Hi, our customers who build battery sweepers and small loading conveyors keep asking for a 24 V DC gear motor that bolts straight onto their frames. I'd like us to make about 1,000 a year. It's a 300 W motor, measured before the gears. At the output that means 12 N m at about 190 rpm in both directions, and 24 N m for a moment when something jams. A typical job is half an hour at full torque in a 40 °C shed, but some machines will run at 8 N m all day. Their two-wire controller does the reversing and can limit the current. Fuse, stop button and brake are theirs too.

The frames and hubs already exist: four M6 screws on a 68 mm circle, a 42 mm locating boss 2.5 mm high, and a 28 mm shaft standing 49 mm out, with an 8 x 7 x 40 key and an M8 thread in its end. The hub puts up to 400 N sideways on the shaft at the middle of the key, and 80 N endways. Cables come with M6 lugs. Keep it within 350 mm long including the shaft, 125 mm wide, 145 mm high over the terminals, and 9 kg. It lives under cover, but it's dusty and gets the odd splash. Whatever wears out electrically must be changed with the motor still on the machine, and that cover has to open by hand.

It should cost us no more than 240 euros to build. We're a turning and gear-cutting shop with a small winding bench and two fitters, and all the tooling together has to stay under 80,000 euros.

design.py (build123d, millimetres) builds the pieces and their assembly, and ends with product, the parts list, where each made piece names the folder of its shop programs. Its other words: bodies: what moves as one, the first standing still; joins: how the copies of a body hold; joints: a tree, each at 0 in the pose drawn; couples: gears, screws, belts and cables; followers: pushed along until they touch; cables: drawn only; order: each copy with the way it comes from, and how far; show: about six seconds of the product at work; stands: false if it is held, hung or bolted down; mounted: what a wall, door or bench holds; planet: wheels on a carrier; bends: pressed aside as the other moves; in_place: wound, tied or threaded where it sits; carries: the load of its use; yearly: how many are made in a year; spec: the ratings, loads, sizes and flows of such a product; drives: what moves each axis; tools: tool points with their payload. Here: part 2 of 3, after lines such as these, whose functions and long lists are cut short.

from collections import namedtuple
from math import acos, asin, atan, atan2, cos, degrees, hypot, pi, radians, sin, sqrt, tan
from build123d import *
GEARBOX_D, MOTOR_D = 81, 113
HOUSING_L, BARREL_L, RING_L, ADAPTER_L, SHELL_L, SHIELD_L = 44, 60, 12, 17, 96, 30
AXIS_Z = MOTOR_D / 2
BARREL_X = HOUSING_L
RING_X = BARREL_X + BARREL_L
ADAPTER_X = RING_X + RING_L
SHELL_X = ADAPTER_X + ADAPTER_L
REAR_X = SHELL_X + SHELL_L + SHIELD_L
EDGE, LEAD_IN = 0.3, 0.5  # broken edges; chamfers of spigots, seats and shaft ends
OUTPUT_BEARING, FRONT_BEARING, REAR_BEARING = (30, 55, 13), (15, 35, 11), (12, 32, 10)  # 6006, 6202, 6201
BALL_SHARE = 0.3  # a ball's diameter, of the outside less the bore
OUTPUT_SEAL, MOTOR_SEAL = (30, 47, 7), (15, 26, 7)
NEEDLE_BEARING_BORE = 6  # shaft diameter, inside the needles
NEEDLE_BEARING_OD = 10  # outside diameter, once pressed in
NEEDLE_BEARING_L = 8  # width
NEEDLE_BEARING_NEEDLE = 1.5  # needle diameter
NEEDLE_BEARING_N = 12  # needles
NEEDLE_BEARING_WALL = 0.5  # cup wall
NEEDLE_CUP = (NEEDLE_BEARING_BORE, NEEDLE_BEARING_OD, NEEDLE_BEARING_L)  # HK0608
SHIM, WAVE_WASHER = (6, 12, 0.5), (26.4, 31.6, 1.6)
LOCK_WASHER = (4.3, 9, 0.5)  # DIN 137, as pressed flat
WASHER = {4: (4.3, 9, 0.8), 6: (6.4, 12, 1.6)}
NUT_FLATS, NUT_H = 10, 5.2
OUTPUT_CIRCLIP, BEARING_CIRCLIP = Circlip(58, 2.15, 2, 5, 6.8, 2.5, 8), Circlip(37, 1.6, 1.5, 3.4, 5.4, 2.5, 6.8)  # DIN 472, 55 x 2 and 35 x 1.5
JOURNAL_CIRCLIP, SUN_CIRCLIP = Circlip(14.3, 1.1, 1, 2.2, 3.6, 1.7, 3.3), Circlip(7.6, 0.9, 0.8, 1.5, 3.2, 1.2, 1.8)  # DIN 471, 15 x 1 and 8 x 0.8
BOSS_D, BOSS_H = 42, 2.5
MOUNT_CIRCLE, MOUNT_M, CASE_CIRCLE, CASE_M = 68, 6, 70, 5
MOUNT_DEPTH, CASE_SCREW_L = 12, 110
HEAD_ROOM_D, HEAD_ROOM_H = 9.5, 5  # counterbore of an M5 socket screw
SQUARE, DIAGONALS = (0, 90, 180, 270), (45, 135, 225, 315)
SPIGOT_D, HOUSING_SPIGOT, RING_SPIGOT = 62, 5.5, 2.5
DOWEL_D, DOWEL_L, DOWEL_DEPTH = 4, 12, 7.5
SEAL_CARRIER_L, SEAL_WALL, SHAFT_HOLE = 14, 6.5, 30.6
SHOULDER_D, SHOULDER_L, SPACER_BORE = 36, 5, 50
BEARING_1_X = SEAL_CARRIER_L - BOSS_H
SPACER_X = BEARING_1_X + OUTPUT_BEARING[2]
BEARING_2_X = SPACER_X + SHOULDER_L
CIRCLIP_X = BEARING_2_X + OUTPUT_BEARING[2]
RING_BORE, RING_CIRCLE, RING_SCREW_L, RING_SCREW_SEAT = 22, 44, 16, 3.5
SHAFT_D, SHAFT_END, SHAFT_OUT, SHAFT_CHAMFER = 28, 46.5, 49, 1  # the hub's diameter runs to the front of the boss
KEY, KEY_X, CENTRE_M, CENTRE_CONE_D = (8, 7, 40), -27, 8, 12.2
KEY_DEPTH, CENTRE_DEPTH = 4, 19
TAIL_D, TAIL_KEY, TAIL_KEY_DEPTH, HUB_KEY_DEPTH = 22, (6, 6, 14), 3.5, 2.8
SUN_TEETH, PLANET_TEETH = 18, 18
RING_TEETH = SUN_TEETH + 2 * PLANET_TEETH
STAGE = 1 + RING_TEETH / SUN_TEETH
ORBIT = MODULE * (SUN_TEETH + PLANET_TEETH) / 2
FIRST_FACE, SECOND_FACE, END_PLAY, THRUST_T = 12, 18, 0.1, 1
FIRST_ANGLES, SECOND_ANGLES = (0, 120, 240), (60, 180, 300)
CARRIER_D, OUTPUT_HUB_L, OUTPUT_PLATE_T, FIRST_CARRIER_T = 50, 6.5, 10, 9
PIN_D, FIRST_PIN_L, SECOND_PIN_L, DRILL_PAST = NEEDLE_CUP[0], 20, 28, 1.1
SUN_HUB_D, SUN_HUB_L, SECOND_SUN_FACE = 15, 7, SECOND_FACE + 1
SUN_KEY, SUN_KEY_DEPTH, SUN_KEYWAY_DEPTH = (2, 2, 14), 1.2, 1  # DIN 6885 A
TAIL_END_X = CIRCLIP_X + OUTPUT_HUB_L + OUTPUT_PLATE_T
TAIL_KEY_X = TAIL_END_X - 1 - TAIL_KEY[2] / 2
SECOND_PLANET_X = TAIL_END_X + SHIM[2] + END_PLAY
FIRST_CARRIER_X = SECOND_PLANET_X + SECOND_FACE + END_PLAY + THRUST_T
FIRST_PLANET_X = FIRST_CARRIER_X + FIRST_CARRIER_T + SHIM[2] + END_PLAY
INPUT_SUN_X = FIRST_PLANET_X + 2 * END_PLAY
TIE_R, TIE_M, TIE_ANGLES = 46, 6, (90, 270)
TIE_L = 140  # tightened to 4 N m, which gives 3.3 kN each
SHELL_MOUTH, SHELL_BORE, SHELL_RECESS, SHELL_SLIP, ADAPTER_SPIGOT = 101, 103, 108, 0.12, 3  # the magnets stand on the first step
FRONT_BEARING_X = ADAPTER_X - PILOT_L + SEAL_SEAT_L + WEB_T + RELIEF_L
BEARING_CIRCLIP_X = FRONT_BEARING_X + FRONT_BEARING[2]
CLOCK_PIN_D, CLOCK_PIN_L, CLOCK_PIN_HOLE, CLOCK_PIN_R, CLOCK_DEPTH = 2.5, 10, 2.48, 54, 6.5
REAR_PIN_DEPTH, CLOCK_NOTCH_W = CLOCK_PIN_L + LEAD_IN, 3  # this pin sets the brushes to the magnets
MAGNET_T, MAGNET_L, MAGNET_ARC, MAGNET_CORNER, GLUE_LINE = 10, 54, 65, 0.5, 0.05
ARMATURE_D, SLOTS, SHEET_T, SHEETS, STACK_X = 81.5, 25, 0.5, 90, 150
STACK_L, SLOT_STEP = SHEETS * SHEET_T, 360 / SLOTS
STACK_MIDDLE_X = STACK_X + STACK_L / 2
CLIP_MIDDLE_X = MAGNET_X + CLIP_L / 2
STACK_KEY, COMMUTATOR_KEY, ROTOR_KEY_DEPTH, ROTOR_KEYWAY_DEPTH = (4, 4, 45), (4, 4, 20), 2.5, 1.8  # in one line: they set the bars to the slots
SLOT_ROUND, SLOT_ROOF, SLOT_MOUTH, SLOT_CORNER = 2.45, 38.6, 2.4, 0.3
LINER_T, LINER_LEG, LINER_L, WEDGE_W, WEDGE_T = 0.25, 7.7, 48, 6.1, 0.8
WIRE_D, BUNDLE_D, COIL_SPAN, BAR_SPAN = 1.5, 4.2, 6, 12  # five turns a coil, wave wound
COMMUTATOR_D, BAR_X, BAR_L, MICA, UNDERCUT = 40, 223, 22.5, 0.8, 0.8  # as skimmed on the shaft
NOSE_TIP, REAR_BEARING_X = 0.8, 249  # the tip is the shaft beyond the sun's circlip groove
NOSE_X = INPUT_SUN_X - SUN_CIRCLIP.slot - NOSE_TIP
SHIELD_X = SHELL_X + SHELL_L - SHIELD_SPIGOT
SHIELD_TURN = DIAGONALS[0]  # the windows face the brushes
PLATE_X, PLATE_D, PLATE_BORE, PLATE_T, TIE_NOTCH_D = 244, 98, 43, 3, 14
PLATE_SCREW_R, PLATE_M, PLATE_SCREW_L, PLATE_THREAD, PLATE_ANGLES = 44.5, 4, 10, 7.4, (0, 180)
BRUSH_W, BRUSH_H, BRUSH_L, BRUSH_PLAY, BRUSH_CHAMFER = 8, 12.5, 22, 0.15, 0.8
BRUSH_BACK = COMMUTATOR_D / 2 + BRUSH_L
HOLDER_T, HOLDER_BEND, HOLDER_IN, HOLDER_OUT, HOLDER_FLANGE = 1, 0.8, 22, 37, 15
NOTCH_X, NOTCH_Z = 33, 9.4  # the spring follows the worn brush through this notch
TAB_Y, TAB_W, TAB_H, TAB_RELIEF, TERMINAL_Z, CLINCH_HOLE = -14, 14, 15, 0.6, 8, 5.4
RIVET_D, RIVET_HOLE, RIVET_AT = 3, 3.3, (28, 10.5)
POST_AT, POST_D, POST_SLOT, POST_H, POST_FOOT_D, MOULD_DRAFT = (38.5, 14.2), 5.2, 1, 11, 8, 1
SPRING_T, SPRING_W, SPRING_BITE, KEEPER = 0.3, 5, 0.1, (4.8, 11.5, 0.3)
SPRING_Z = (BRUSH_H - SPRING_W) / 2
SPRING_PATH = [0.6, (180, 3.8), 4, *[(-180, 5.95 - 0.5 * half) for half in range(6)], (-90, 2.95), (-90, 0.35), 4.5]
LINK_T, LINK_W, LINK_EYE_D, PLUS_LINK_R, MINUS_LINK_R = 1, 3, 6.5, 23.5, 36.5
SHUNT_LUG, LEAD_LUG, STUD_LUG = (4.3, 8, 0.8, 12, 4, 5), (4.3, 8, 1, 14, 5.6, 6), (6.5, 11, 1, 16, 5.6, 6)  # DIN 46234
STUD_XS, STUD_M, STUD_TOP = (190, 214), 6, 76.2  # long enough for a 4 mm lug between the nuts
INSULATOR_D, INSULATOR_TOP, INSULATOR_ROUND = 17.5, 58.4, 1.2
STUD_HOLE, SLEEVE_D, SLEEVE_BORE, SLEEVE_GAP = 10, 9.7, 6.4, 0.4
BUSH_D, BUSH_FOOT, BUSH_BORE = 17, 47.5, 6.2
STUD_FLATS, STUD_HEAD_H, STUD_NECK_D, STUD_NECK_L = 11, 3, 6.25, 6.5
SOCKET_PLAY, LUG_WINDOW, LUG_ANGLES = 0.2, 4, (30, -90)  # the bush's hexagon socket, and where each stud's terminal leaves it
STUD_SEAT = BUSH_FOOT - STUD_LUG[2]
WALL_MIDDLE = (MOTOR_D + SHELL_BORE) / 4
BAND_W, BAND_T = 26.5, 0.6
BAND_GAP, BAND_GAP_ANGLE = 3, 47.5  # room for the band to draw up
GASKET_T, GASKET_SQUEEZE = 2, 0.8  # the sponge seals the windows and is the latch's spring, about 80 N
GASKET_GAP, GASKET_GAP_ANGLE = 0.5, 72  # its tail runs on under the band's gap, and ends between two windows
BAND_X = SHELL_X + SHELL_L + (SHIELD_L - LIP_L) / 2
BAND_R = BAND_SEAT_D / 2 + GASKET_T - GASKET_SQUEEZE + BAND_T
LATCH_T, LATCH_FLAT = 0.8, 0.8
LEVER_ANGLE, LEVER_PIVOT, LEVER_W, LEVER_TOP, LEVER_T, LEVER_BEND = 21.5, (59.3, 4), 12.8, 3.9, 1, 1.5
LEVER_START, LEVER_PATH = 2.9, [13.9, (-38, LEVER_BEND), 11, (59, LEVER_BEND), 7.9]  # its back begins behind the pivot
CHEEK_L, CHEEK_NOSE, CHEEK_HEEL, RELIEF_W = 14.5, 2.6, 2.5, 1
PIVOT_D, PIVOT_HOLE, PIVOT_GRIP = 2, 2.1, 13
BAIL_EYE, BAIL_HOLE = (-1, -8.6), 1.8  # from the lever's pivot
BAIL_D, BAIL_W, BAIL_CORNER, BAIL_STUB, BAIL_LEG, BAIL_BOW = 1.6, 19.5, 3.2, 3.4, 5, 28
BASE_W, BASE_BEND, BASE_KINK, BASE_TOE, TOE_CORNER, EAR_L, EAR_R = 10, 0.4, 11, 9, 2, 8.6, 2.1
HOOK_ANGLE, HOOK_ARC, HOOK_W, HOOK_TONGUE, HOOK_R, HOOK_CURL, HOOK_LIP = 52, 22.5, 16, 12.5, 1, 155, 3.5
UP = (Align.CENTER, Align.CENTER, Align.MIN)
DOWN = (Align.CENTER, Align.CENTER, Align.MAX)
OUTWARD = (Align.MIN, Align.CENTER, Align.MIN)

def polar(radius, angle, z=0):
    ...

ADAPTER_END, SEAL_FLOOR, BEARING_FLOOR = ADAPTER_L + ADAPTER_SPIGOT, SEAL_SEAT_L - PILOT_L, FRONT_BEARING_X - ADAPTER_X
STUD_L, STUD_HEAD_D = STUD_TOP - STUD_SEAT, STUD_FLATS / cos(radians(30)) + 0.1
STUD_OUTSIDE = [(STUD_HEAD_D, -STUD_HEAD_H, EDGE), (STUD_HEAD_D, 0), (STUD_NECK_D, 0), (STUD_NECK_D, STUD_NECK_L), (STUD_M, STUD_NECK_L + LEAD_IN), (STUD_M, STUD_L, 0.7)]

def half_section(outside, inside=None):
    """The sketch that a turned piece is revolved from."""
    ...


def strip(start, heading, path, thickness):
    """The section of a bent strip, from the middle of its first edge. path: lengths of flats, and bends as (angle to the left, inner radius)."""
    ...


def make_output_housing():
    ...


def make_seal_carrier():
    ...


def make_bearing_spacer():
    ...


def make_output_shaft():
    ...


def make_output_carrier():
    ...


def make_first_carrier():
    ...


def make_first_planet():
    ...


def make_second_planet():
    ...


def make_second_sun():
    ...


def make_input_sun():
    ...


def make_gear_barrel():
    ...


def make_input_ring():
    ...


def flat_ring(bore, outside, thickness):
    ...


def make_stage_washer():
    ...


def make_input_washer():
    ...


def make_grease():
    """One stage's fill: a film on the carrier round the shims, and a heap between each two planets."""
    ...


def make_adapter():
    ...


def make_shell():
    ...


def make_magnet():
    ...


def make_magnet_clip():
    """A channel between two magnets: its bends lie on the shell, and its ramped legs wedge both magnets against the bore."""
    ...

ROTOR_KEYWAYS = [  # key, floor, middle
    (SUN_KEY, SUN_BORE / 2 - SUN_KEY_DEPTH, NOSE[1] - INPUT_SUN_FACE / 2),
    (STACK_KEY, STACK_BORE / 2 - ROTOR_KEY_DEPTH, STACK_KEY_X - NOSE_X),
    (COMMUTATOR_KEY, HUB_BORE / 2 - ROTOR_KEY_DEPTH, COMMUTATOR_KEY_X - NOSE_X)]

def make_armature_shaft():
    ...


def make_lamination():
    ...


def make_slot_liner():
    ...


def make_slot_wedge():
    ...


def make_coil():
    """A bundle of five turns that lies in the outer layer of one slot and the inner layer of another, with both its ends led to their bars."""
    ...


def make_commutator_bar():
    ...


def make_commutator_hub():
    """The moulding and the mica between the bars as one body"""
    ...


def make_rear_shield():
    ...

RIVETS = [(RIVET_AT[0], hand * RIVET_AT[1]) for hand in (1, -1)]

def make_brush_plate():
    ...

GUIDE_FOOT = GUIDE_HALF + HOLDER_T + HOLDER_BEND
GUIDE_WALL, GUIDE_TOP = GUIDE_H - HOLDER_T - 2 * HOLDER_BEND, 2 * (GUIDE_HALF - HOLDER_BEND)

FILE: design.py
TAB_FAR, TAB_NEAR, TAB_ROOT = TAB_Y - TAB_W / 2, TAB_Y + TAB_W / 2, HOLDER_OUT - HOLDER_T - HOLDER_BEND
HOLDER_PATH = [-TAB_FAR - GUIDE_FOOT, (90, HOLDER_BEND), GUIDE_WALL, (-90, HOLDER_BEND), GUIDE_TOP, (-90, HOLDER_BEND), GUIDE_WALL, (90, HOLDER_BEND), HOLDER_FLANGE - GUIDE_FOOT]
TAB_PATH = [(90, HOLDER_BEND), TAB_H - HOLDER_T - HOLDER_BEND]


def make_brush_holder():
    with BuildPart() as holder:
        extrude(Plane.YZ.offset(HOLDER_IN) * strip((TAB_FAR, HOLDER_T / 2), 0, HOLDER_PATH, HOLDER_T), HOLDER_OUT - HOLDER_IN, dir=(1, 0, 0))
        with Locations((NOTCH_X, 0, 0)):
            Box(HOLDER_OUT, HOLDER_FLANGE, NOTCH_Z, align=Align.MIN, mode=Mode.SUBTRACT)
        with BuildSketch():  # room for the terminal tab, with a relief beside it
            Polygon((TAB_ROOT, TAB_FAR), (HOLDER_OUT, TAB_FAR), (HOLDER_OUT, -GUIDE_FOOT), (TAB_ROOT - TAB_RELIEF, -GUIDE_FOOT), (TAB_ROOT - TAB_RELIEF, TAB_NEAR), (TAB_ROOT, TAB_NEAR), align=None)
            Polygon((HOLDER_IN, TAB_FAR), (RIVET_AT[0], TAB_FAR), (HOLDER_IN, -HOLDER_FLANGE), align=None)
            with Locations(*RIVETS):
                Circle(RIVET_HOLE / 2)
        extrude(amount=HOLDER_T, dir=(0, 0, 1), mode=Mode.SUBTRACT)
        extrude(Plane.XZ.offset(-TAB_FAR) * strip((TAB_ROOT, HOLDER_T / 2), 0, TAB_PATH, HOLDER_T), TAB_W, dir=(0, 1, 0))
        with Locations(Plane.YZ.offset(HOLDER_OUT).shift_origin((HOLDER_OUT, TAB_Y, TERMINAL_Z))):
            Hole(CLINCH_HOLE / 2, HOLDER_T)
    return holder.part


def link(radius):
    """A copper strap on the back of the plate, from both rivets of one holder to those of the holder opposite."""
    eyes = [Vector(*rivet).rotate(Axis.Z, a) for a in (90, -90) for rivet in RIVETS]
    reach = 90 + degrees(atan2(RIVET_AT[1], RIVET_AT[0]))
    with BuildPart() as strap:
        with BuildSketch():
            SlotArc(Edge.make_three_point_arc(*[polar(radius, a) for a in (-reach, 0, reach)]), LINK_W)
            with Locations(*eyes):
                Circle(LINK_EYE_D / 2)
            for eye in eyes:
                with Locations(eye.normalized() * (eye.length + radius) / 2):
                    Rectangle(abs(eye.length - radius), LINK_W, rotation=degrees(atan2(eye.Y, eye.X)))
            with Locations(*eyes):
                Circle(RIVET_HOLE / 2, mode=Mode.SUBTRACT)
        extrude(amount=LINK_T)
    return strap.part


def make_plus_link():
    return link(PLUS_LINK_R)


def make_minus_link():
    return link(MINUS_LINK_R)


def make_brush():
    with BuildPart() as brush:
        Box(BRUSH_BACK, BRUSH_W, BRUSH_H, align=OUTWARD)
        chamfer(brush.edges().filter_by(Axis.X), BRUSH_CHAMFER)
        Hole(COMMUTATOR_D / 2)
    return brush.part


def make_brush_spring():
    with BuildPart() as spring:
        extrude(strip((BRUSH_BACK - SPRING_BITE, 0), 0, SPRING_PATH, SPRING_T), SPRING_W, dir=(0, 0, 1))
    return spring.part


# ---- Terminals
def make_terminal_stud():
    with BuildPart() as stud:
        revolve(half_section(STUD_OUTSIDE), Axis.Z)
        with BuildSketch():
            RegularPolygon(STUD_FLATS / 2, 6, major_radius=False)
        extrude(amount=STUD_L, both=True, mode=Mode.INTERSECT)
    return stud.part


def make_insulator():
    """z runs inward from its top; the flange's underside fits the shell."""
    with BuildPart() as insulator:
        Cylinder(INSULATOR_D / 2, INSULATOR_TOP - WALL_MIDDLE, align=UP)
        fillet(insulator.edges().sort_by(Axis.Z)[0], INSULATOR_ROUND)
        with Locations((0, 0, INSULATOR_TOP)):
            Cylinder(MOTOR_D / 2, 2 * INSULATOR_D, rotation=(0, 90, 0), mode=Mode.SUBTRACT)
        Cylinder(SLEEVE_D / 2, INSULATOR_TOP - WALL_MIDDLE - SLEEVE_GAP / 2, align=UP)
        Hole(SLEEVE_BORE / 2)
    return insulator.part


def make_stud_bush():
    """z runs outward from its foot. Its socket holds the stud's head, and its saddle the shell's bore, against the nuts' torque."""
    height, skirt, slope = WALL_MIDDLE - SLEEVE_GAP / 2 - BUSH_FOOT, STUD_LUG[2] + STUD_HEAD_H, tan(radians(MOULD_DRAFT))
    with BuildPart() as bush:
        Cone(BUSH_D / 2, BUSH_D / 2 - slope * height, height, align=UP)
        with Locations((0, 0, -BUSH_FOOT)):
            Cylinder(SHELL_BORE / 2, 2 * BUSH_D, rotation=(0, 90, 0), mode=Mode.INTERSECT)
        Cylinder(SLEEVE_D / 2, height, align=UP)
        Cone(BUSH_D / 2 - slope * skirt, BUSH_D / 2, skirt, align=DOWN)
        with BuildSketch():
            RegularPolygon((STUD_FLATS + SOCKET_PLAY) / 2, 6, major_radius=False)
            with Locations(*[Rot(0, 0, a) for a in LUG_ANGLES]):
                Rectangle(BUSH_D, LUG_WINDOW, align=OUTWARD[:2])
        extrude(amount=-skirt, taper=-MOULD_DRAFT / 2, mode=Mode.SUBTRACT)
        Hole(BUSH_BORE / 2)
    return bush.part


# ---- Band and latch
def split_ring(radius, thickness, gap):
    """A rolled strip whose gap lies at angle 0."""
    with BuildPart() as ring:
        with BuildSketch(Plane.XZ.rotated((0, 0, gap / 2))):
            with Locations((radius + thickness / 2, 0)):
                Rectangle(thickness, BAND_W)
        revolve(axis=Axis.Z, revolution_arc=360 - gap)
    return ring.part


def make_band_gasket():
    """At its free thickness, so that it reaches into the shield by its squeeze."""
    return split_ring(BAND_R - BAND_T - GASKET_T, GASKET_T, GASKET_GAP)


def make_band():
    return split_ring(BAND_R - BAND_T, BAND_T, BAND_GAP)


def foot_start(arc):
    """Where a foot that lies on the band begins, and its heading."""
    return polar(BAND_R + LATCH_T / 2, arc) + polar(LATCH_FLAT, arc + 90), arc - 90


PIVOT_R, PIVOT_ANGLE = hypot(*LEVER_PIVOT), LEVER_ANGLE + degrees(atan2(LEVER_PIVOT[1], LEVER_PIVOT[0]))
EAR_Y = EAR_L / 2 - EAR_R  # the pivot, ahead of where the base's floor touches the band
BASE_LEAN = degrees(asin(EAR_Y / PIVOT_R))
EAR_X, EAR_ROOT, FLOOR_HALF = PIVOT_R * cos(radians(BASE_LEAN)), BAND_R + LATCH_T + BASE_BEND, BASE_W / 2 - LATCH_T - BASE_BEND
BASE_START = (BAND_R + LATCH_T / 2, -EAR_L / 2), 90
BASE_PATH = [EAR_L / 2 + (BAND_R - LATCH_T) * tan(radians(BASE_KINK / 2)), (BASE_KINK, LATCH_T), BASE_TOE]
BAR_R = BAND_R + LATCH_T + HOOK_R  # to the bail's bar
HOOK_PATH = [LATCH_FLAT, (degrees(LATCH_FLAT / BAR_R) - HOOK_ARC, BAND_R), LATCH_FLAT, (HOOK_CURL, HOOK_R), HOOK_LIP]
HOOK_SHOULDER = 2  # from the bail's bar to where the plate widens
HOOK_PLATE = [LATCH_FLAT, (degrees(HOOK_SHOULDER / BAR_R) - HOOK_ARC, BAND_R)]


def ear_outline():
    """An ear of the base above its bend."""
    with BuildSketch() as ear:
        Polygon((EAR_ROOT, EAR_L / 2), (EAR_ROOT, -EAR_L / 2), (EAR_ROOT + LATCH_FLAT, -EAR_L / 2), (EAR_X, EAR_Y - EAR_R), (EAR_X, EAR_L / 2), align=None)
        with Locations((EAR_X, EAR_Y)):
            Circle(EAR_R)
    return ear.sketch


def make_latch_base():
    """A channel whose floor and toe both touch the band; its ears take the pull in their own plane."""
    with BuildPart() as base:
        extrude(strip(*BASE_START, BASE_PATH, LATCH_T), FLOOR_HALF, both=True)
        fillet(base.faces().sort_by(Axis.Y)[-1].edges().sort_by(SortBy.LENGTH)[:2], TOE_CORNER)
        channel = [(-90, BASE_BEND), 2 * FLOOR_HALF, (-90, BASE_BEND)]
        extrude(Plane.XZ * strip((EAR_ROOT, (LATCH_T - BASE_W) / 2), 180, channel, LATCH_T), EAR_L / 2, both=True)
        for z in (-BASE_W / 2, BASE_W / 2 - LATCH_T):
            extrude(Pos(0, 0, z) * ear_outline(), LATCH_T, dir=(0, 0, 1))
        with Locations((EAR_X, EAR_Y)):
            Hole(PIVOT_HOLE / 2)
    return base.part


def make_latch_hook():
    with BuildPart() as hook:
        extrude(strip(*foot_start(HOOK_ARC), HOOK_PATH, LATCH_T), HOOK_TONGUE / 2, both=True)
        extrude(strip(*foot_start(HOOK_ARC), HOOK_PLATE, LATCH_T), HOOK_W / 2, both=True)
    return hook.part


CHEEK_TOP, CHEEK_FOOT = LEVER_TOP - LEVER_T - LEVER_BEND, BAND_R - LEVER_PIVOT[0]
BACK_HALF, BACK_START = LEVER_W / 2 - LEVER_T - LEVER_BEND, ((LEVER_TOP - LEVER_T / 2, -LEVER_START), -90)


def cheek_outline():
    """A cheek of the lever below its bend; its foot stops on the band."""
    with BuildSketch() as cheek:
        Polygon((CHEEK_TOP, 0), (-CHEEK_NOSE, 0), (CHEEK_FOOT, -LEVER_PIVOT[1]), (CHEEK_FOOT, CHEEK_HEEL - CHEEK_L), (CHEEK_FOOT + CHEEK_HEEL, -CHEEK_L), (CHEEK_TOP, -CHEEK_L), align=None)
        Circle(CHEEK_NOSE)
    return cheek.sketch


def make_latch_lever():
    """About its pivot: x outward, y toward the hook."""
    with BuildPart() as lever:
        extrude(strip(*BACK_START, LEVER_PATH, LEVER_T), LEVER_W / 2, both=True)
        with Locations(*[(0, 0, hand * (BACK_HALF + LEVER_W / 2)) for hand in (1, -1)]):
            Box(3 * LEVER_TOP, CHEEK_L + RELIEF_W, LEVER_W, align=(Align.CENTER, Align.MAX, Align.CENTER), mode=Mode.SUBTRACT)
        channel = [(90, LEVER_BEND), 2 * BACK_HALF, (90, LEVER_BEND)]
        extrude(Plane.XZ.offset(LEVER_START) * strip((CHEEK_TOP, (LEVER_T - LEVER_W) / 2), 0, channel, LEVER_T), CHEEK_L - LEVER_START, dir=(0, -1, 0))
        for z in (-LEVER_W / 2, LEVER_W / 2 - LEVER_T):
            extrude(Pos(0, 0, z) * cheek_outline(), LEVER_T, dir=(0, 0, 1))
        Hole(PIVOT_HOLE / 2)
        with Locations(BAIL_EYE):
            Hole(BAIL_HOLE / 2)
    return lever.part


EYE = (Vector(*LEVER_PIVOT) + Vector(*BAIL_EYE)).rotate(Axis.Z, LEVER_ANGLE)
TO_HOOK = polar(BAR_R, HOOK_ANGLE) - EYE
CHORD = TO_HOOK - TO_HOOK.normalized() * (HOOK_R - BAIL_D / 2)  # the bar lies against the curl
BOW_R = (CHORD.length / 2 - BAIL_LEG * cos(radians(BAIL_BOW))) / sin(radians(BAIL_BOW))


def make_latch_bail():
    """About its eyes, with its bar at +x. The bowed sides share the give with the gasket as the lever passes dead centre."""
    side, bar, out, back = Vector(0, 0, BAIL_W / 2), Vector(CHORD.length, 0), polar(1, -BAIL_BOW), polar(1, 180 + BAIL_BOW)
    corner = side - Vector(0, 0, BAIL_CORNER)
    with BuildLine() as path:
        stub = Line(corner - Vector(0, 0, BAIL_STUB), corner)
        TangentArc(corner, side + out * BAIL_CORNER, tangent=(0, 0, 1))
        Line(side + out * BAIL_CORNER, side + out * BAIL_LEG)
        TangentArc(side + out * BAIL_LEG, bar + side + back * BAIL_LEG, tangent=out)
        Line(bar + side + back * BAIL_LEG, bar + side + back * BAIL_CORNER)
        TangentArc(bar + side + back * BAIL_CORNER, bar + corner, tangent=-back)
        Line(bar + corner, bar)
    with BuildPart() as bail:
        with BuildSketch(Plane.XY.offset((stub @ 0).Z)):
            Circle(BAIL_D / 2)
        sweep(path=path.wire())
        mirror(about=Plane.XY)
    return bail.part


# ---- Standard parts
def inner_ring(bore, outside, width):
    land = bore + 0.32 * (outside - bore)
    with BuildPart() as ring:
        revolve(half_section([(land, 0), (land, width)], [(bore, 0, LEAD_IN), (bore, width, LEAD_IN)]), Axis.Z)
        with Locations((0, 0, width / 2)):
            Torus((bore + outside) / 4, BALL_SHARE * (outside - bore) / 2 + 0.05, mode=Mode.SUBTRACT)  # the raceway
    return ring.part


def outer_ring(bore, outside, width):
    """With its balls and the two seals as one body"""
    land, rim = bore + 0.32 * (outside - bore) + 0.1, outside - 0.3 * (outside - bore)
    with BuildPart() as ring:
        revolve(half_section([(outside, 0, LEAD_IN), (outside, width, LEAD_IN)], [(rim, 0), (rim, EDGE), (land, EDGE), (land, width - EDGE), (rim, width - EDGE), (rim, width)]), Axis.Z)
        with Locations((0, 0, width / 2)):
            Torus((bore + outside) / 4, BALL_SHARE * (outside - bore) / 2)
    return ring.part


def lip_seal(bore, outside, width):
    """The air side lies on z = 0."""
    r, h = bore / 2, (outside - bore) / 2
    case = [(0.93, 0), (1, 0.1), (1, 0.9), (0.93, 1), (0.76, 1), (0.72, 0.95), (0.72, 0.28)]
    lip = [(0.3, 0.28), (0.25, 0.42), (0.3, 0.56), (0.3, 0.76), (0.36, 0.8), (0.36, 0.88), (0.3, 0.95), (0.23, 0.95), (0, 0.72), (0.205, 0.28), (0.22, 0)]
    with BuildPart() as seal:
        with BuildSketch(Plane.XZ):
            Polygon(*[(r + a * h, b * width) for a, b in case], *[(r + a * width, b * width) for a, b in lip], align=None)
            with Locations((r + 0.34 * width, 0.66 * width)):
                Circle(0.07 * width)  # garter spring
        revolve(axis=Axis.Z)
    return seal.part


def make_needle_bearing_cup():
    with BuildPart() as cup:
        Cylinder(NEEDLE_BEARING_OD / 2, NEEDLE_BEARING_L)
        fillet(cup.edges().filter_by(GeomType.CIRCLE), 0.8 * NEEDLE_BEARING_WALL)  # drawn and rolled over
        Cylinder(NEEDLE_BEARING_OD / 2 - NEEDLE_BEARING_WALL, NEEDLE_BEARING_L - 2 * NEEDLE_BEARING_WALL, mode=Mode.SUBTRACT)
        Cylinder(NEEDLE_BEARING_BORE / 2 + 0.2 * NEEDLE_BEARING_NEEDLE, NEEDLE_BEARING_L, mode=Mode.SUBTRACT)  # the lips keep the cage in
    return Pos(0, 0, NEEDLE_BEARING_L / 2) * cup.part


def make_needle_bearing_needles():
    middle, room = (NEEDLE_BEARING_BORE + NEEDLE_BEARING_NEEDLE) / 2, NEEDLE_BEARING_L - 2 * NEEDLE_BEARING_WALL
    with BuildPart() as needles:
        Cylinder(middle + 0.25 * NEEDLE_BEARING_NEEDLE, room - 0.2)  # the cage
        Cylinder(middle - 0.2 * NEEDLE_BEARING_NEEDLE, room, mode=Mode.SUBTRACT)
        with PolarLocations(middle, NEEDLE_BEARING_N):
            Cylinder(NEEDLE_BEARING_NEEDLE / 2 - 0.01, room - 0.4 * NEEDLE_BEARING_NEEDLE - 0.6)
    return Pos(0, 0, NEEDLE_BEARING_L / 2) * needles.part


def make_wave_washer():
    bore, outside, height = WAVE_WASHER
    wave = (height - 0.4) / 2
    rims = [Edge.make_spline([polar(d / 2, a, wave + wave * cos(radians(3 * a))) for a in range(0, 360, 10)], periodic=True) for d in (bore, outside)]
    with BuildPart() as washer:
        extrude(Face.make_surface_from_curves(*rims), 0.4, dir=(0, 0, 1))
    return washer.part


def bore_circlip(clip):
    outer = clip.groove / 2
    reach, across = outer - clip.lug + clip.hole, clip.gap / 2 + clip.hole
    turn = asin(across / reach)
    with BuildPart() as ring:
        with BuildSketch() as flat:
            Circle(outer + clip.back)
            with Locations((0, -0.2 * clip.back)):
                Circle(outer - 0.8 * clip.back, mode=Mode.SUBTRACT)  # off centre: the ring thins toward its lugs
            with Locations(Rot(0, 0, degrees(turn)) * Pos(-clip.gap / 4, -outer)):
                Rectangle(2 * clip.hole + clip.gap / 2, 2 * clip.lug)
            mirror(about=Plane.YZ)
            Circle(outer, mode=Mode.INTERSECT)
            Rectangle(clip.gap, 2 * outer, align=(Align.CENTER, Align.MAX), mode=Mode.SUBTRACT)
            fillet(flat.vertices(), 0.2 * clip.back)
            with Locations(*[(side * across, -reach * cos(turn)) for side in (-1, 1)]):
                Circle(clip.hole / 2, mode=Mode.SUBTRACT)
        extrude(amount=clip.thickness)
    return ring.part


def shaft_circlip(clip):
    inner, across = clip.groove / 2, clip.gap / 2 + clip.hole
    down = sqrt((inner + clip.lug - clip.hole) ** 2 - across**2)
    with BuildPart() as ring:
        with BuildSketch() as flat:
            with Locations((0, 0.2 * clip.back)):
                Circle(inner + 0.8 * clip.back)
            with Locations((-across, -0.6 * inner), (across, -0.6 * inner)):
                Rectangle(2 * clip.hole, inner + clip.lug, align=(Align.CENTER, Align.MAX))
            Circle(inner + clip.lug, mode=Mode.INTERSECT)
            Circle(inner, mode=Mode.SUBTRACT)
            Rectangle(clip.gap, inner + 2 * clip.lug, align=(Align.CENTER, Align.MAX), mode=Mode.SUBTRACT)
            fillet(flat.vertices(), 0.15 * clip.back)
            with Locations((-across, -down), (across, -down)):
                Circle(clip.hole / 2, mode=Mode.SUBTRACT)
        extrude(amount=clip.thickness)
    return ring.part


def parallel_key(width, height, length):
    with BuildPart() as key:
        with BuildSketch():
            SlotOverall(length, width)
        extrude(amount=height)
        chamfer(key.faces().filter_by(Axis.Z).edges(), min(EDGE, width / 10))
    return key.part


def dowel(d, length):
    with BuildPart() as pin:
        revolve(half_section([(d, 0, d / 10), (d, length, d / 10)]), Axis.Z)
    return pin.part


def socket_screw(length):
    """ISO 4762 M5."""
    with BuildPart() as screw:
        revolve(half_section([(CASE_M, -length, 0.6), (CASE_M, 0), (8.5, 0), (8.5, 5, 0.4)]), Axis.Z)
        with BuildSketch(Plane.XY.offset(5)):
            RegularPolygon(2, 6, major_radius=False)
        extrude(amount=-2.75, mode=Mode.SUBTRACT)
    return screw.part


def pan_screw(length):
    """ISO 7045 M4."""
    with BuildPart() as screw:
        revolve(half_section([(PLATE_M, -length, 0.45), (PLATE_M, 0), (8, 0), (8, 3.1)]), Axis.Z)
        fillet(screw.edges().filter_by(GeomType.CIRCLE).sort_by(Axis.Z)[-1], 1.6)
        with Locations((0, 0, 3.1)):
            for angle in SQUARE[:2]:
                Box(4.2, 0.9, 1.8, rotation=(0, 0, angle), align=DOWN, mode=Mode.SUBTRACT)
    return screw.part


def hexagon(height):
    """An M6 head or nut, with corners on y."""
    across = NUT_FLATS / cos(radians(30))
    with BuildPart() as head:
        revolve(half_section([(NUT_FLATS - 0.1, 0), (across + 0.1, 0.6), (across + 0.1, height - 0.6), (NUT_FLATS - 0.1, height)]), Axis.Z)
        with BuildSketch():
            RegularPolygon(across / 2, 6, rotation=30)
        extrude(amount=height, mode=Mode.INTERSECT)
    return head.part


def make_tie_bolt():
    with BuildPart() as bolt:
        revolve(half_section([(TIE_M, -TIE_L, 0.6), (TIE_M, 0)]), Axis.Z)
        add(hexagon(4))
    return bolt.part


def make_nut():
    with BuildPart() as nut:
        add(hexagon(NUT_H))
        Hole(STUD_M / 2)
    return nut.part


def make_clinch_nut():
    with BuildPart() as nut:
        Cylinder(7.9 / 2, 2, align=UP)
        Cylinder(CLINCH_HOLE / 2, 0.9, align=DOWN)
        Hole(PLATE_M / 2)
    return nut.part


def rivet(d, grip):
    """As set, with a round head at each end."""
    with BuildPart() as pin:
        with BuildSketch(Plane.XZ):
            with BuildLine():
                Polyline((0.875 * d, 0), (d / 2, 0), (d / 2, -grip), (0.875 * d, -grip))
                crown = TangentArc((0, 0.6 * d), (0.875 * d, 0), tangent=(1, 0))
                tail = TangentArc((0, -grip - 0.6 * d), (0.875 * d, -grip), tangent=(1, 0))
                Line(crown @ 0, tail @ 0)
            make_face()
        revolve(axis=Axis.Z)
    return pin.part


def ring_terminal(hole, palm, thickness, length, barrel, crimp):
    """The palm lies on z = 0; the wire leaves along +x."""
    with BuildPart() as lug:
        with BuildSketch():
            Circle(palm / 2)
            Rectangle(length - crimp + 1, 0.6 * barrel, align=(Align.MIN, Align.CENTER))
            Circle(hole / 2, mode=Mode.SUBTRACT)
        extrude(amount=thickness)
        with BuildSketch(Plane.YZ.offset(length - crimp)):
            with Locations((0, barrel / 2 + 0.05)):
                Circle(barrel / 2)
                Circle(barrel / 2 - thickness, mode=Mode.SUBTRACT)
        extrude(amount=crimp)
    return lug.part


# ---- Places
def at(x, angle=0, radius=0):
    """On the motor's axis at station x, turned by angle from the top and moved out by radius."""
    return Plane((x, 0, AXIS_Z), x_dir=(0, 0, 1), z_dir=(1, 0, 0)).location * Rot(0, 0, angle) * Pos(radius, 0, 0)


def on_plate(angle, x=0, y=0, z=0):
    """On the brush plate's front face, beside the brush at that angle."""
    return at(PLATE_X) * FLIP * Rot(0, 0, angle) * Pos(x, y, z)


def on_tab(angle, lift=0, lean=0):
    """On a holder's terminal screw; x points forward, leaning toward the brush."""
    return on_plate(angle, HOLDER_OUT + lift, TAB_Y, TERMINAL_Z) * RADIAL * Rot(0, 0, -lean)


def on_stud(x, height):
    return Pos(x, 0, AXIS_Z + height)


def mouth(place, lug):
    """Where the wire leaves a ring terminal, and which way."""
    return (place * Pos(lug[3] - 1, 0, lug[4] / 2)).position, Plane(place).x_dir


FLIP = Rot(180, 0, 0)
RADIAL = Plane((0, 0, 0), x_dir=(0, 0, 1), z_dir=(1, 0, 0)).location  # z outward, x along the axis
FED = {45: -20, 315: 10}  # the two upper holders, and how the lead's terminal leans on each
UNDER_SHUNT = {a: LEAD_LUG[2] if a in FED else 0 for a in DIAGONALS}
SHUNT_LUGS = [on_tab(a, UNDER_SHUNT[a], 48) for a in DIAGONALS]
LEAD_LUGS = [on_tab(a, 0, lean) for a, lean in FED.items()]
STUD_LUGS = [on_stud(x, BUSH_FOOT) * Rot(0, 0, turn) * FLIP for x, turn in zip(STUD_XS, LUG_ANGLES)]
STUD_WASHERS = INSULATOR_TOP, INSULATOR_TOP + WASHER[STUD_M][2] + NUT_H
SLOT_ANGLES = [SLOT_STEP * i for i in range(SLOTS)]
MESH = 180 / PLANET_TEETH  # a planet turns a gap to the sun's tooth
NEEDLE_PLACES = [at(FIRST_PLANET_X + (FIRST_FACE - NEEDLE_CUP[2]) / 2, a, ORBIT) for a in FIRST_ANGLES] + [
    at(SECOND_PLANET_X + z, a, ORBIT) for a in SECOND_ANGLES for z in (LEAD_IN, SECOND_FACE - LEAD_IN - NEEDLE_CUP[2])]
ROTOR_KEY_PLACES = [at(NOSE_X + middle, 0, floor) * RADIAL for _, floor, middle in ROTOR_KEYWAYS]
LEVER_PLACE = at(BAND_X, LEVER_ANGLE) * Pos(*LEVER_PIVOT)
BAIL_PLACE = at(BAND_X) * Pos(EYE) * Rot(0, 0, degrees(atan2(CHORD.Y, CHORD.X)))
HOLDER_GRIP = HOLDER_T + PLATE_T + LINK_T

if __name__ == "__main__":
    output_inner, output_outer = inner_ring(*OUTPUT_BEARING), outer_ring(*OUTPUT_BEARING)
    first_planet, second_planet, needle_cup, needles, shim = make_first_planet(), make_second_planet(), make_needle_bearing_cup(), make_needle_bearing_needles(), flat_ring(*SHIM)
    first_pin, second_pin, case_dowel = dowel(PIN_D, FIRST_PIN_L), dowel(PIN_D, SECOND_PIN_L), dowel(DOWEL_D, DOWEL_L)
    case_screw, ring_screw, tie_bolt, plate_screw, terminal_screw = socket_screw(CASE_SCREW_L), socket_screw(RING_SCREW_L), make_tie_bolt(), pan_screw(PLATE_SCREW_L), pan_screw(6)
    magnet, lamination, slot_liner, slot_wedge, coil, bar = make_magnet(), make_lamination(), make_slot_liner(), make_slot_wedge(), make_coil(), make_commutator_bar()
    holder, brush, brush_spring, holder_rivet, clinch_nut = make_brush_holder(), make_brush(), make_brush_spring(), rivet(RIVET_D, HOLDER_GRIP), make_clinch_nut()
    stud, insulator, stud_bush, nut, washer, small_washer = make_terminal_stud(), make_insulator(), make_stud_bush(), make_nut(), flat_ring(*WASHER[6]), flat_ring(*WASHER[4])
    shunt_lug, lead_lug, stud_lug, keeper = ring_terminal(*SHUNT_LUG), ring_terminal(*LEAD_LUG), ring_terminal(*STUD_LUG), flat_ring(*KEEPER)
    lock_washer, shell_dowel, magnet_clip, grease = flat_ring(*LOCK_WASHER), dowel(CLOCK_PIN_D, CLOCK_PIN_L), make_magnet_clip(), make_grease()
    assembly = Compound(children=[
        at(0) * make_output_housing(),  # Output housing-1
        at(-BOSS_H) * make_seal_carrier(),  # Seal carrier-1
        at(SEAL_WALL - BOSS_H) * lip_seal(*OUTPUT_SEAL),  # Output seal-1
        at(-SHAFT_OUT) * make_output_shaft(),  # Output shaft-1
        at(KEY_X, 0, SHAFT_D / 2 - KEY_DEPTH) * RADIAL * parallel_key(*KEY),  # Output key-1
        *[at(x) * output_inner for x in (BEARING_1_X, BEARING_2_X)],  # Output bearing inner
        *[at(x) * output_outer for x in (BEARING_1_X, BEARING_2_X)],  # Output bearing outer
        at(SPACER_X) * make_bearing_spacer(),  # Bearing spacer-1
        at(CIRCLIP_X) * bore_circlip(OUTPUT_CIRCLIP),  # Circlip-1

        at(TAIL_KEY_X, 0, TAIL_D / 2 - TAIL_KEY_DEPTH) * RADIAL * parallel_key(*TAIL_KEY),  # Carrier key-1
        at(CIRCLIP_X) * make_output_carrier(),  # Output carrier-1
        *[at(SECOND_PLANET_X + SECOND_FACE - EDGE - SECOND_PIN_L, a, ORBIT) * second_pin for a in SECOND_ANGLES],  # Second pin
        *[at(SECOND_PLANET_X, a, ORBIT) * Rot(0, 0, MESH) * second_planet for a in SECOND_ANGLES],  # Second planet
        at(FIRST_CARRIER_X - THRUST_T) * make_stage_washer(),  # Stage washer-1
        at(FIRST_CARRIER_X - SECOND_SUN_FACE) * make_second_sun(),  # Second sun-1
        at(FIRST_CARRIER_X) * make_first_carrier(),  # First carrier-1
        *[at(FIRST_PLANET_X + FIRST_FACE - 1 - FIRST_PIN_L, a, ORBIT) * first_pin for a in FIRST_ANGLES],  # First pin
        *[at(FIRST_PLANET_X, a, ORBIT) * Rot(0, 0, MESH) * first_planet for a in FIRST_ANGLES],  # First planet
        *[at(FIRST_CARRIER_X + FIRST_CARRIER_T, a, ORBIT) * shim for a in FIRST_ANGLES],  # Planet shim
        *[at(TAIL_END_X, a, ORBIT) * shim for a in SECOND_ANGLES],  # Planet shim
        *[place * needle_cup for place in NEEDLE_PLACES],  # Needle cup
        *[place * needles for place in NEEDLE_PLACES],  # Needles
        at(INPUT_SUN_X) * make_input_sun(),  # Input sun-1
        ROTOR_KEY_PLACES[0] * parallel_key(*SUN_KEY),  # Sun key-1
        at(INPUT_SUN_X - SUN_CIRCLIP.thickness) * shaft_circlip(SUN_CIRCLIP),  # Sun circlip-1
        *[place * grease for place in (at(FIRST_CARRIER_X + FIRST_CARRIER_T, FIRST_ANGLES[0]), at(TAIL_END_X, SECOND_ANGLES[0]))],  # Grease
        at(RING_X - RING_SPIGOT - THRUST_T) * make_input_washer(),  # Input washer-1
        at(BARREL_X) * make_gear_barrel(),  # Gear barrel-1
        at(RING_X) * make_input_ring(),  # Input ring-1
        *[at(x - DOWEL_L / 2, 0, CASE_CIRCLE / 2) * case_dowel for x in (BARREL_X, RING_X)],  # Case dowel
        *[at(HEAD_ROOM_H, a, CASE_CIRCLE / 2) * FLIP * case_screw for a in DIAGONALS],  # Case screw
        *[at(RING_X + RING_SCREW_SEAT, a, RING_CIRCLE / 2) * FLIP * ring_screw for a in SQUARE],  # Ring screw
        at(ADAPTER_X) * make_adapter(),  # Adapter-1
        at(ADAPTER_X + SEAL_FLOOR) * FLIP * lip_seal(*MOTOR_SEAL),  # Motor seal-1
        *[at(x, 180, CLOCK_PIN_R) * shell_dowel for x in (SHELL_X - CLOCK_PIN_L / 2, SHELL_X + SHELL_L - REAR_PIN_DEPTH)],  # Shell dowel
        at(CLIP_MIDDLE_X, 180, MOTOR_D / 2 - CLOCK_PIN_L) * RADIAL * shell_dowel,  # Shell dowel-3
        at(SHELL_X) * make_shell(),  # Shell-1
        *[at(STACK_MIDDLE_X, a) * magnet for a in DIAGONALS],  # Magnet
        *[at(CLIP_MIDDLE_X, a) * magnet_clip for a in SQUARE],  # Magnet clip
        at(NOSE_X) * make_armature_shaft(),  # Armature shaft-1
        ROTOR_KEY_PLACES[1] * parallel_key(*STACK_KEY),  # Stack key-1
        ROTOR_KEY_PLACES[2] * parallel_key(*COMMUTATOR_KEY),  # Commutator key-1
        *[at(STACK_X + SHEET_T * i) * lamination for i in range(SHEETS)],  # Lamination
        *[at(STACK_MIDDLE_X, a) * slot_liner for a in SLOT_ANGLES],  # Slot liner
        *[at(STACK_MIDDLE_X, a) * coil for a in SLOT_ANGLES],  # Coil
        *[at(STACK_MIDDLE_X, a, SLOT_ROOF - GLUE_LINE - WEDGE_T) * RADIAL * slot_wedge for a in SLOT_ANGLES],  # Slot wedge
        at(BAR_X) * make_commutator_hub(),  # Commutator hub-1
        *[at(BAR_X, a) * bar for a in SLOT_ANGLES],  # Commutator bar
        at(FRONT_BEARING_X) * inner_ring(*FRONT_BEARING),  # Front bearing inner-1
        at(FRONT_BEARING_X) * outer_ring(*FRONT_BEARING),  # Front bearing outer-1
        at(BEARING_CIRCLIP_X) * bore_circlip(BEARING_CIRCLIP),  # Bearing circlip-1
        at(FRONT_BEARING_X - JOURNAL_CIRCLIP.thickness) * shaft_circlip(JOURNAL_CIRCLIP),  # Journal circlip-1
        at(REAR_BEARING_X) * inner_ring(*REAR_BEARING),  # Rear bearing inner-1
        at(REAR_BEARING_X) * outer_ring(*REAR_BEARING),  # Rear bearing outer-1
        at(REAR_BEARING_X + REAR_BEARING[2]) * make_wave_washer(),  # Wave washer-1
        at(SHIELD_X, SHIELD_TURN) * make_rear_shield(),  # Rear shield-1
        *[at(REAR_X, a, TIE_R) * washer for a in TIE_ANGLES],  # Tie washer
        *[at(REAR_X + WASHER[TIE_M][2], a, TIE_R) * Rot(0, 0, 90) * tie_bolt for a in TIE_ANGLES],  # Tie bolt
        on_plate(0) * make_brush_plate(),  # Brush plate-1
        *[on_plate(a, PLATE_SCREW_R) * small_washer for a in PLATE_ANGLES],  # Plate washer
        *[on_plate(a, PLATE_SCREW_R, 0, WASHER[PLATE_M][2]) * plate_screw for a in PLATE_ANGLES],  # Plate screw
        *[on_plate(a) * holder for a in DIAGONALS],  # Brush holder
        on_plate(DIAGONALS[1], z=-PLATE_T - LINK_T) * make_plus_link(),  # Plus link-1
        on_plate(DIAGONALS[2], z=-PLATE_T - LINK_T) * make_minus_link(),  # Minus link-1
        *[on_plate(a, *place, HOLDER_T) * holder_rivet for a in DIAGONALS for place in RIVETS],  # Holder rivet
        *[on_tab(a, -HOLDER_T) * FLIP * clinch_nut for a in DIAGONALS],  # Clinch nut
        *[on_plate(a, z=BRUSH_PLAY / 2) * brush for a in DIAGONALS],  # Brush
        *[on_plate(a, z=SPRING_Z) * brush_spring for a in DIAGONALS],  # Brush spring
        *[on_plate(a, *POST_AT, SPRING_Z + SPRING_W + END_PLAY) * keeper for a in DIAGONALS],  # Spring keeper
        *[place * shunt_lug for place in SHUNT_LUGS],  # Shunt terminal
        *[place * lead_lug for place in LEAD_LUGS],  # Lead terminal
        *[on_tab(a, UNDER_SHUNT[a] + SHUNT_LUG[2]) * lock_washer for a in DIAGONALS],  # Terminal washer
        *[on_tab(a, UNDER_SHUNT[a] + SHUNT_LUG[2] + LOCK_WASHER[2]) * terminal_screw for a in DIAGONALS],  # Terminal screw
        *[place * stud_lug for place in STUD_LUGS],  # Stud terminal
        *[on_stud(x, STUD_SEAT) * stud for x in STUD_XS],  # Terminal stud
        *[on_stud(x, BUSH_FOOT) * stud_bush for x in STUD_XS],  # Stud bush
        *[on_stud(x, INSULATOR_TOP) * FLIP * insulator for x in STUD_XS],  # Insulator
        *[on_stud(x, z) * washer for z in STUD_WASHERS for x in STUD_XS],  # Stud washer
        *[on_stud(x, z + WASHER[STUD_M][2]) * nut for z in STUD_WASHERS for x in STUD_XS],  # Stud nut
        at(BAND_X, GASKET_GAP_ANGLE) * make_band_gasket(),  # Band gasket-1
        at(BAND_X, BAND_GAP_ANGLE) * make_band(),  # Band-1
        at(BAND_X, PIVOT_ANGLE - BASE_LEAN) * make_latch_base(),  # Latch base-1
        at(BAND_X, HOOK_ANGLE) * make_latch_hook(),  # Latch hook-1
        LEVER_PLACE * make_latch_lever(),  # Latch lever-1
        LEVER_PLACE * Pos(0, 0, PIVOT_GRIP / 2) * rivet(PIVOT_D, PIVOT_GRIP),  # Latch rivet-1
        BAIL_PLACE * make_latch_bail(),  # Latch bail-1
    ])


# ---- Product
def copies(name, last, first=1):
    return [f"{name}-{i}" for i in range(first, last + 1)]


def made(name, material, finish, **more):
    return {name: {"folder": name.lower().replace(" ", "_"), "material": material, "finish": finish, **more}}


def bought(name, what, material=None, finish=None, grams=None, **more):
    facts = {"material": material, "finish": finish, "grams": grams}
    return {name: {"bought": what, **{key: value for key, value in facts.items() if value}, **more}}


def hinge(name, on, moves, place, **more):
    return {"name": name, "type": "hinge", "on": on, "moves": moves, "at": place.position, "axis": BACK, **more}


def put(names, way, travel):
    return {"put": [names] if isinstance(names, str) else names, "from": way, "travel": travel}


def through(*points):
    return [["frame", place, way] for place, way in points]


def outward(angle):
    return Plane(on_plate(angle)).x_dir


def shunt(angle, lug):
    """From its terminal round the front of the brush into its back."""
    turn = Plane(on_plate(angle))
    loop = [((42.3, 2.7, 22.8), (0.63, 0.78, 0)), ((47.3, 6.5, 18.1), (0.38, -0.04, -0.92)), ((46.9, 2.6, 11.6), (-0.53, -0.72, -0.45)), ((BRUSH_BACK, 0, 10.6), (-1, 0, 0))]
    points = [(turn.from_local_coords(p), turn.from_local_coords(way) - turn.origin) for p, way in loop]
    return {"d": 1.4, "finish": "copper", "through": through(mouth(lug, SHUNT_LUG), *points)}


def lead(stud_end, holder_end, colour, *between):
    place, way = mouth(holder_end, LEAD_LUG)
    return {"d": 3.6, "finish": f"{colour} rubber", "through": through(mouth(stud_end, STUD_LUG), *between, (place, -way))}


BACK, FRONT, TOP = [1, 0, 0], [-1, 0, 0], [0, 0, 1]
STEEL, GEAR_STEEL, BLACK = "bright steel", "case-hardening steel 16MnCr5", "#1c1c1c paint"
SHEET_NAMES, COMMUTATOR_NAMES = copies("Lamination", SHEETS), ["Commutator hub-1", *copies("Commutator bar", SLOTS)]
ROTOR_KEYS = ["Sun key-1", "Stack key-1", "Commutator key-1"]
COMMUTATOR = "moulded commutator, 25 bars, mica undercut, track 40.5 x 18 with skimming stock, slit riser 44, keyed bore 16"
PLANETS = [(f"first planet {i + 1}", "first carrier", f"First planet-{i + 1}", [f"Needle cup-{i + 1}"], at(FIRST_PLANET_X + FIRST_FACE / 2, a, ORBIT)) for i, a in enumerate(FIRST_ANGLES)] + [
    (f"second planet {i + 1}", "output", f"Second planet-{i + 1}", copies("Needle cup", 2 * i + 5, 2 * i + 4), at(SECOND_PLANET_X + SECOND_FACE / 2, a, ORBIT)) for i, a in enumerate(SECOND_ANGLES)]
# Duty to IEC 60034-1, closed and unventilated, in a 40 C room: the rated torque for 30 minutes (S2) or half of each 10 minutes (S3),
# and 8 N m without a break (S1). The winding then stays under its liners' 130 C, and the output seal under nitrile's 100 C.
RATED_TORQUE = 12  # N m: 0.95 at the armature, times 16, at 80 per cent

product = {
    "name": "Permanent magnet DC gear motor 24 V 300 W S2 30 min, planetary 16:1",
    "yearly": 1000,
    "pieces": {
        **made("Output housing", "aluminium 6061-T6", "aluminium"),
        **made("Seal carrier", "steel C45", "grey steel"),
        **made("Output shaft", "alloy steel 42CrMo4", "grey steel"),
        **made("Bearing spacer", "mild steel S235", "steel"),
        **made("Output carrier", "steel C45", "steel"),
        **made("First carrier", "steel C45", "steel"),
        **made("First planet", GEAR_STEEL, "steel"),
        **made("Second planet", GEAR_STEEL, "steel"),
        **made("Input sun", GEAR_STEEL, "steel"),
        **made("Second sun", GEAR_STEEL, "steel"),
        **made("Stage washer", "spring steel", "steel"),
        **made("Input washer", "spring steel", "steel"),
        **made("Gear barrel", "alloy steel 42CrMo4", "#b4bfae paint"),  # outside only
        **made("Input ring", "aluminium 6061-T6", "#4a4a48 anodised"),
        **made("Adapter", "aluminium 6061-T6", "#161616 anodised"),
        **made("Shell", "mild steel S235", "#b4bfae paint"),
        **made("Magnet clip", "stainless spring steel 301", STEEL, flexible=True),
        **made("Armature shaft", "steel C45", "steel"),
        **made("Lamination", "electrical steel M400-50A", "steel"),
        **made("Slot liner", "PET", "white plastic"),
        **made("Slot wedge", "PET", "white plastic"),
        **made("Rear shield", "aluminium A356", BLACK),
        **made("Brush plate", "PPS-GF40", "#4a3424 plastic"),
        **made("Brush holder", "brass C260", "brass"),
        **made("Plus link", "copper", "copper"),
        **made("Minus link", "copper", "copper"),
        **made("Terminal stud", "brass C360", "nickel"),
        **made("Insulator", "PBT-GF30 V0", "#cfc800 plastic"),
        **made("Stud bush", "PBT-GF30 V0", "#cfc800 plastic"),
        **made("Band gasket", "foam", "black rubber"),  # closed-cell EPDM sponge, ASTM D1056 2A2
        **made("Band", "steel DC01", BLACK, flexible=True),
        **made("Latch base", "steel DC01", BLACK),
        **made("Latch hook", "steel DC01", BLACK),
        **made("Latch lever", "steel C45", BLACK),
        **made("Latch bail", "spring steel", "blackened steel", flexible=True),
        **bought("Magnet", "ferrite arc magnet Y30, R51.5 x R41.5 x 54, 65 degrees, radial, supplied unmagnetised", "ferrite", "#2e2e30 plastic", 139),
        **bought("Coil", "enamelled copper winding wire 1.5 mm, class F, five turns wound in place", "copper", "copper", 20),
        **bought("Commutator bar", COMMUTATOR, "copper", "copper", 4),
        **bought("Commutator hub", COMMUTATOR, "bakelite", "#3a2418 plastic", 22),
        **bought("Grease", "lithium complex EP gear grease, NLGI 1, -30 to 140 C, 9 g a stage, for life", "grease", "#b9852e plastic", 9),
        **bought("Brush", "copper-graphite motor brush 8 x 12.5 x 22 with shunt, 12 A", "copper graphite", "#3b302c plastic", 8),
        **bought("Brush spring", "spiral brush spring, strip 5 x 0.3, 3 N", "stainless spring steel 301", STEEL, 1.3, flexible=True),
        **bought("Spring keeper", "push-on retaining washer for a 5 mm post", "spring steel", "blackened spring steel", 0.2, flexible=True),
        **bought("Output bearing inner", "ball bearing 6006-2RS, 30 x 55 x 13", "bearing steel 100Cr6", STEEL, 38),
        **bought("Output bearing outer", "ball bearing 6006-2RS, 30 x 55 x 13", "bearing steel 100Cr6", STEEL, 78),
        **bought("Front bearing inner", "BEARING 6202"),
        **bought("Front bearing outer", "BEARING 6202"),
        **bought("Rear bearing inner", "BEARING 6201"),
        **bought("Rear bearing outer", "BEARING 6201"),
        **bought("Needle cup", "drawn cup needle bearing HK0608, 6 x 10 x 8", "case-hardened sheet steel", STEEL, 1.16),
        **bought("Needles", "drawn cup needle bearing HK0608, 6 x 10 x 8", "bearing steel 100Cr6 needles in a steel cage", STEEL, 0.95),
        **bought("Output seal", "rotary shaft seal 30 x 47 x 7, type A, nbr", "rubber", "black rubber", 15.8),
        **bought("Motor seal", "rotary shaft seal 15 x 26 x 7, type A, fkm", "rubber", "black rubber", 5.5),  # the armature's shaft runs too hot for nitrile
        **bought("Wave washer", "wave spring washer for bearing 6201, 31.6 x 26.4 x 0.4, 3 high, 50 N at 1.6", "spring steel", STEEL, 0.7, flexible=True),
        **bought("Circlip", "bore circlip DIN 472 55 x 2, groove 58 x 2.15", "spring steel", "blackened spring steel", 9.5),
        **bought("Bearing circlip", "bore circlip DIN 472 35 x 1.5, groove 37 x 1.6", "spring steel", "blackened spring steel", 3.3),
        **bought("Journal circlip", "shaft circlip DIN 471 15 x 1, groove 14.3 x 1.1", "spring steel", "blackened spring steel", 0.7),
        **bought("Sun circlip", "shaft circlip DIN 471 8 x 0.8, groove 7.6 x 0.9", "spring steel", "blackened spring steel", 0.2, flexible=True),
        **bought("Output key", "parallel key DIN6885 A 8 x 7 x 40, steel C45", "steel C45", "grey steel", 16.8),
        **bought("Carrier key", "parallel key DIN6885 A 6 x 6 x 14, steel C45", "steel C45", STEEL, 3.6),
        **bought("Sun key", "parallel key DIN6885 A 2 x 2 x 14, steel C45", "steel C45", STEEL, 0.4),
        **bought("Stack key", "parallel key DIN6885 A 4 x 4 x 45, steel C45", "steel C45", STEEL, 5.5),
        **bought("Commutator key", "parallel key DIN6885 A 4 x 4 x 20, steel C45", "steel C45", STEEL, 2.4),
        **bought("First pin", "hardened dowel pin 6 h6 x 20, ground bearing steel", "hardened steel, 60 HRC", "ground steel", 4.4),
        **bought("Second pin", "hardened dowel pin 6 h6 x 28, ground bearing steel", "hardened steel, 60 HRC", "ground steel", 6.2),
        **bought("Planet shim", "shim ring 6 x 12 x 0.5, steel, DIN 988", "steel strip, cold rolled", "steel", 0.3),
        **bought("Case dowel", "ISO2338 4x12"),
        **bought("Shell dowel", "ISO2338 2.5x10"),
        **bought("Case screw", "ISO4762 M5x110", finish="zinc steel"),
        **bought("Ring screw", "ISO4762 M5x16"),
        **bought("Tie bolt", "ISO4017 M6x140", finish="zinc steel"),
        **bought("Tie washer", "ISO7089 M6"),
        **bought("Plate screw", "ISO7045 M4x10"),
        **bought("Plate washer", "ISO7089 M4"),
        **bought("Terminal washer", "DIN137 M4"),
        **bought("Terminal screw", "ISO7045 M4x6"),
        **bought("Clinch nut", "CLINCH M4"),
        **bought("Holder rivet", "RIVET 3x5", finish="copper"),
        **bought("Latch rivet", "RIVET 2x13", finish="blackened steel"),
        **bought("Stud washer", "ISO7089 M6", finish="nickel"),
        **bought("Stud nut", "ISO4032 M6", finish="nickel"),
        **bought("Shunt terminal", "bare ring terminal DIN 46234 2.5 mm2, M4", "copper, tinned", "tin", 0.7),
        **bought("Lead terminal", "bare ring terminal DIN 46234 6 mm2, M4", "copper, tinned", "tin", 1.3),
        **bought("Stud terminal", "bare ring terminal DIN 46234 6 mm2, M6", "copper, tinned", "tin", 1.5),
    },
    "bodies": {
        "frame": ["Output housing-1"],
        "output": ["Output shaft-1", "Output key-1", "Carrier key-1", "Output carrier-1", "Grease-2", *copies("Output bearing inner", 2), *copies("Second pin", 3), *copies("Planet shim", 6, 4), *copies("Needles", 9, 4)],
        "first carrier": ["First carrier-1", "Second sun-1", "Stage washer-1", "Grease-1", *copies("First pin", 3), *copies("Planet shim", 3), *copies("Needles", 3)],
        **{name: [gear, *cups] for name, _, gear, cups, _ in PLANETS},
        "armature": ["Armature shaft-1", "Input sun-1", "Sun circlip-1", "Journal circlip-1", "Front bearing inner-1", "Rear bearing inner-1",
                     *ROTOR_KEYS, *SHEET_NAMES, *COMMUTATOR_NAMES, *[copy for name in ("Slot liner", "Coil", "Slot wedge") for copy in copies(name, SLOTS)]],
        "latch lever": ["Latch lever-1"],
        "latch bail": ["Latch bail-1"],
    },
    "joins": [
        *[[name, "Output shaft-1", "press"] for name in ("Output key-1", "Carrier key-1", "Output carrier-1", *copies("Output bearing inner", 2))],
        *[[pin, "Output carrier-1", "press"] for pin in copies("Second pin", 3)],
        *[[name, "First carrier-1", "press"] for name in ("Second sun-1", *copies("First pin", 3))],
        *[[cup, gear, "press"] for _, _, gear, cups, _ in PLANETS for cup in cups],
        *[[name, "Armature shaft-1", "press"] for name in ("Commutator hub-1", "Front bearing inner-1", "Rear bearing inner-1", *ROTOR_KEYS, *SHEET_NAMES)],
        ["Sun circlip-1", "Armature shaft-1", "snap"], ["Journal circlip-1", "Armature shaft-1", "snap"], ["Bearing circlip-1", "Adapter-1", "snap"],
        # varnish bonds each liner to the whole stack and each coil to two liners; one partner is named
        *[[liner, SHEET_NAMES[SHEETS // 2], "glue"] for liner in copies("Slot liner", SLOTS)],
        *[[wedge, liner, "glue"] for wedge, liner in zip(copies("Slot wedge", SLOTS), copies("Slot liner", SLOTS))],
        *[[f"Coil-{i + 1}", f"Slot liner-{(i - COIL_SPAN // 2) % SLOTS + 1}", "glue"] for i in range(SLOTS)],
        *[[f"Coil-{i + 1}", f"Commutator bar-{(i + hand * BAR_SPAN // 2) % SLOTS + 1}", "solder"] for i in range(SLOTS) for hand in (1, -1)],
        *[[name, "Shell-1", "glue"] for name in (*copies("Magnet", 4), *copies("Magnet clip", 4))],  # one coat of epoxy for 150 C beds magnets and clips
        ["Seal carrier-1", "Output housing-1", "glue"],  # retaining compound: it seals the seat and keeps the carrier from turning
        # anaerobic flange sealant on the casing's three faces keeps the grease in; the screws carry the load
        ["Gear barrel-1", "Output housing-1", "glue"], ["Input ring-1", "Gear barrel-1", "glue"], ["Input ring-1", "Adapter-1", "glue"],
        # silicone-free flange sealant on the shell's end joints keeps dust and splash out; the tie bolts carry the load
        ["Shell-1", "Adapter-1", "glue"], ["Shell-1", "Rear shield-1", "glue"],
        ["Output seal-1", "Seal carrier-1", "press"], ["Motor seal-1", "Adapter-1", "press"], ["Circlip-1", "Output housing-1", "snap"],
        ["Case dowel-1", "Gear barrel-1", "press"], ["Case dowel-2", "Gear barrel-1", "press"], ["Shell dowel-1", "Adapter-1", "press"], ["Shell dowel-2", "Shell-1", "press"], ["Shell dowel-3", "Shell-1", "press"],
        *[[f"Clinch nut-{i}", f"Brush holder-{i}", "press"] for i in range(1, 5)],
        *[[keeper, "Brush plate-1", "press"] for keeper in copies("Spring keeper", 4)],
        *[[f"Terminal stud-{i}", f"Stud bush-{i}", "press"] for i in (1, 2)],
        # soldered, so that no contact hangs on a plastic's pressure
        *[[f"Stud terminal-{i}", f"Terminal stud-{i}", "solder"] for i in (1, 2)],
        *[[f"Holder rivet-{2 * i - k}", other, "solder"] for i in range(1, 5) for k in (0, 1) for other in (f"Brush holder-{i}", "Plus link-1" if i % 2 else "Minus link-1")],
        ["Latch base-1", "Band-1", "weld"], ["Latch hook-1", "Band-1", "weld"],  # three spot welds each
        ["Band gasket-1", "Band-1", "glue"],  # all but its tail, on which the hook's end of the band slides
        # the case, ring and plate screws and the tie bolts go in with medium threadlocker, which is not listed
    ],
    "joints": [
        hinge("output", "frame", "output", at(SPACER_X + SHOULDER_L / 2)),
        hinge("first carrier", "frame", "first carrier", at(FIRST_CARRIER_X)),  # it has no bearing, and floats in the teeth
        hinge("armature", "frame", "armature", at(STACK_MIDDLE_X)),
        *[hinge(name, carrier, name, place) for name, carrier, _, _, place in PLANETS],
        hinge("latch", "frame", "latch lever", LEVER_PLACE, range=[0, 166], holds_by=["Latch bail-1", "Latch hook-1"]),
        hinge("bail", "latch lever", "latch bail", BAIL_PLACE, range=[-165, 0]),
    ],
    "couples": [
        {"follows": "first carrier", "drive": "output", "ratio": STAGE, "between": ["Second sun-1", "Second planet-1"], "planet": True},
        {"follows": "armature", "drive": "first carrier", "ratio": STAGE, "between": ["Input sun-1", "First planet-1"], "planet": True},
        *[{"follows": name, "drive": carrier, "ratio": -RING_TEETH / PLANET_TEETH, "between": [gear, "Gear barrel-1"], "planet": True} for name, carrier, gear, _, _ in PLANETS],
    ],
    "followers": [{"joint": "bail", "between": ["Latch bail-1", "Band-1"], "toward": 1}],
    "bends": [["Latch bail-1", "Latch hook-1"]],
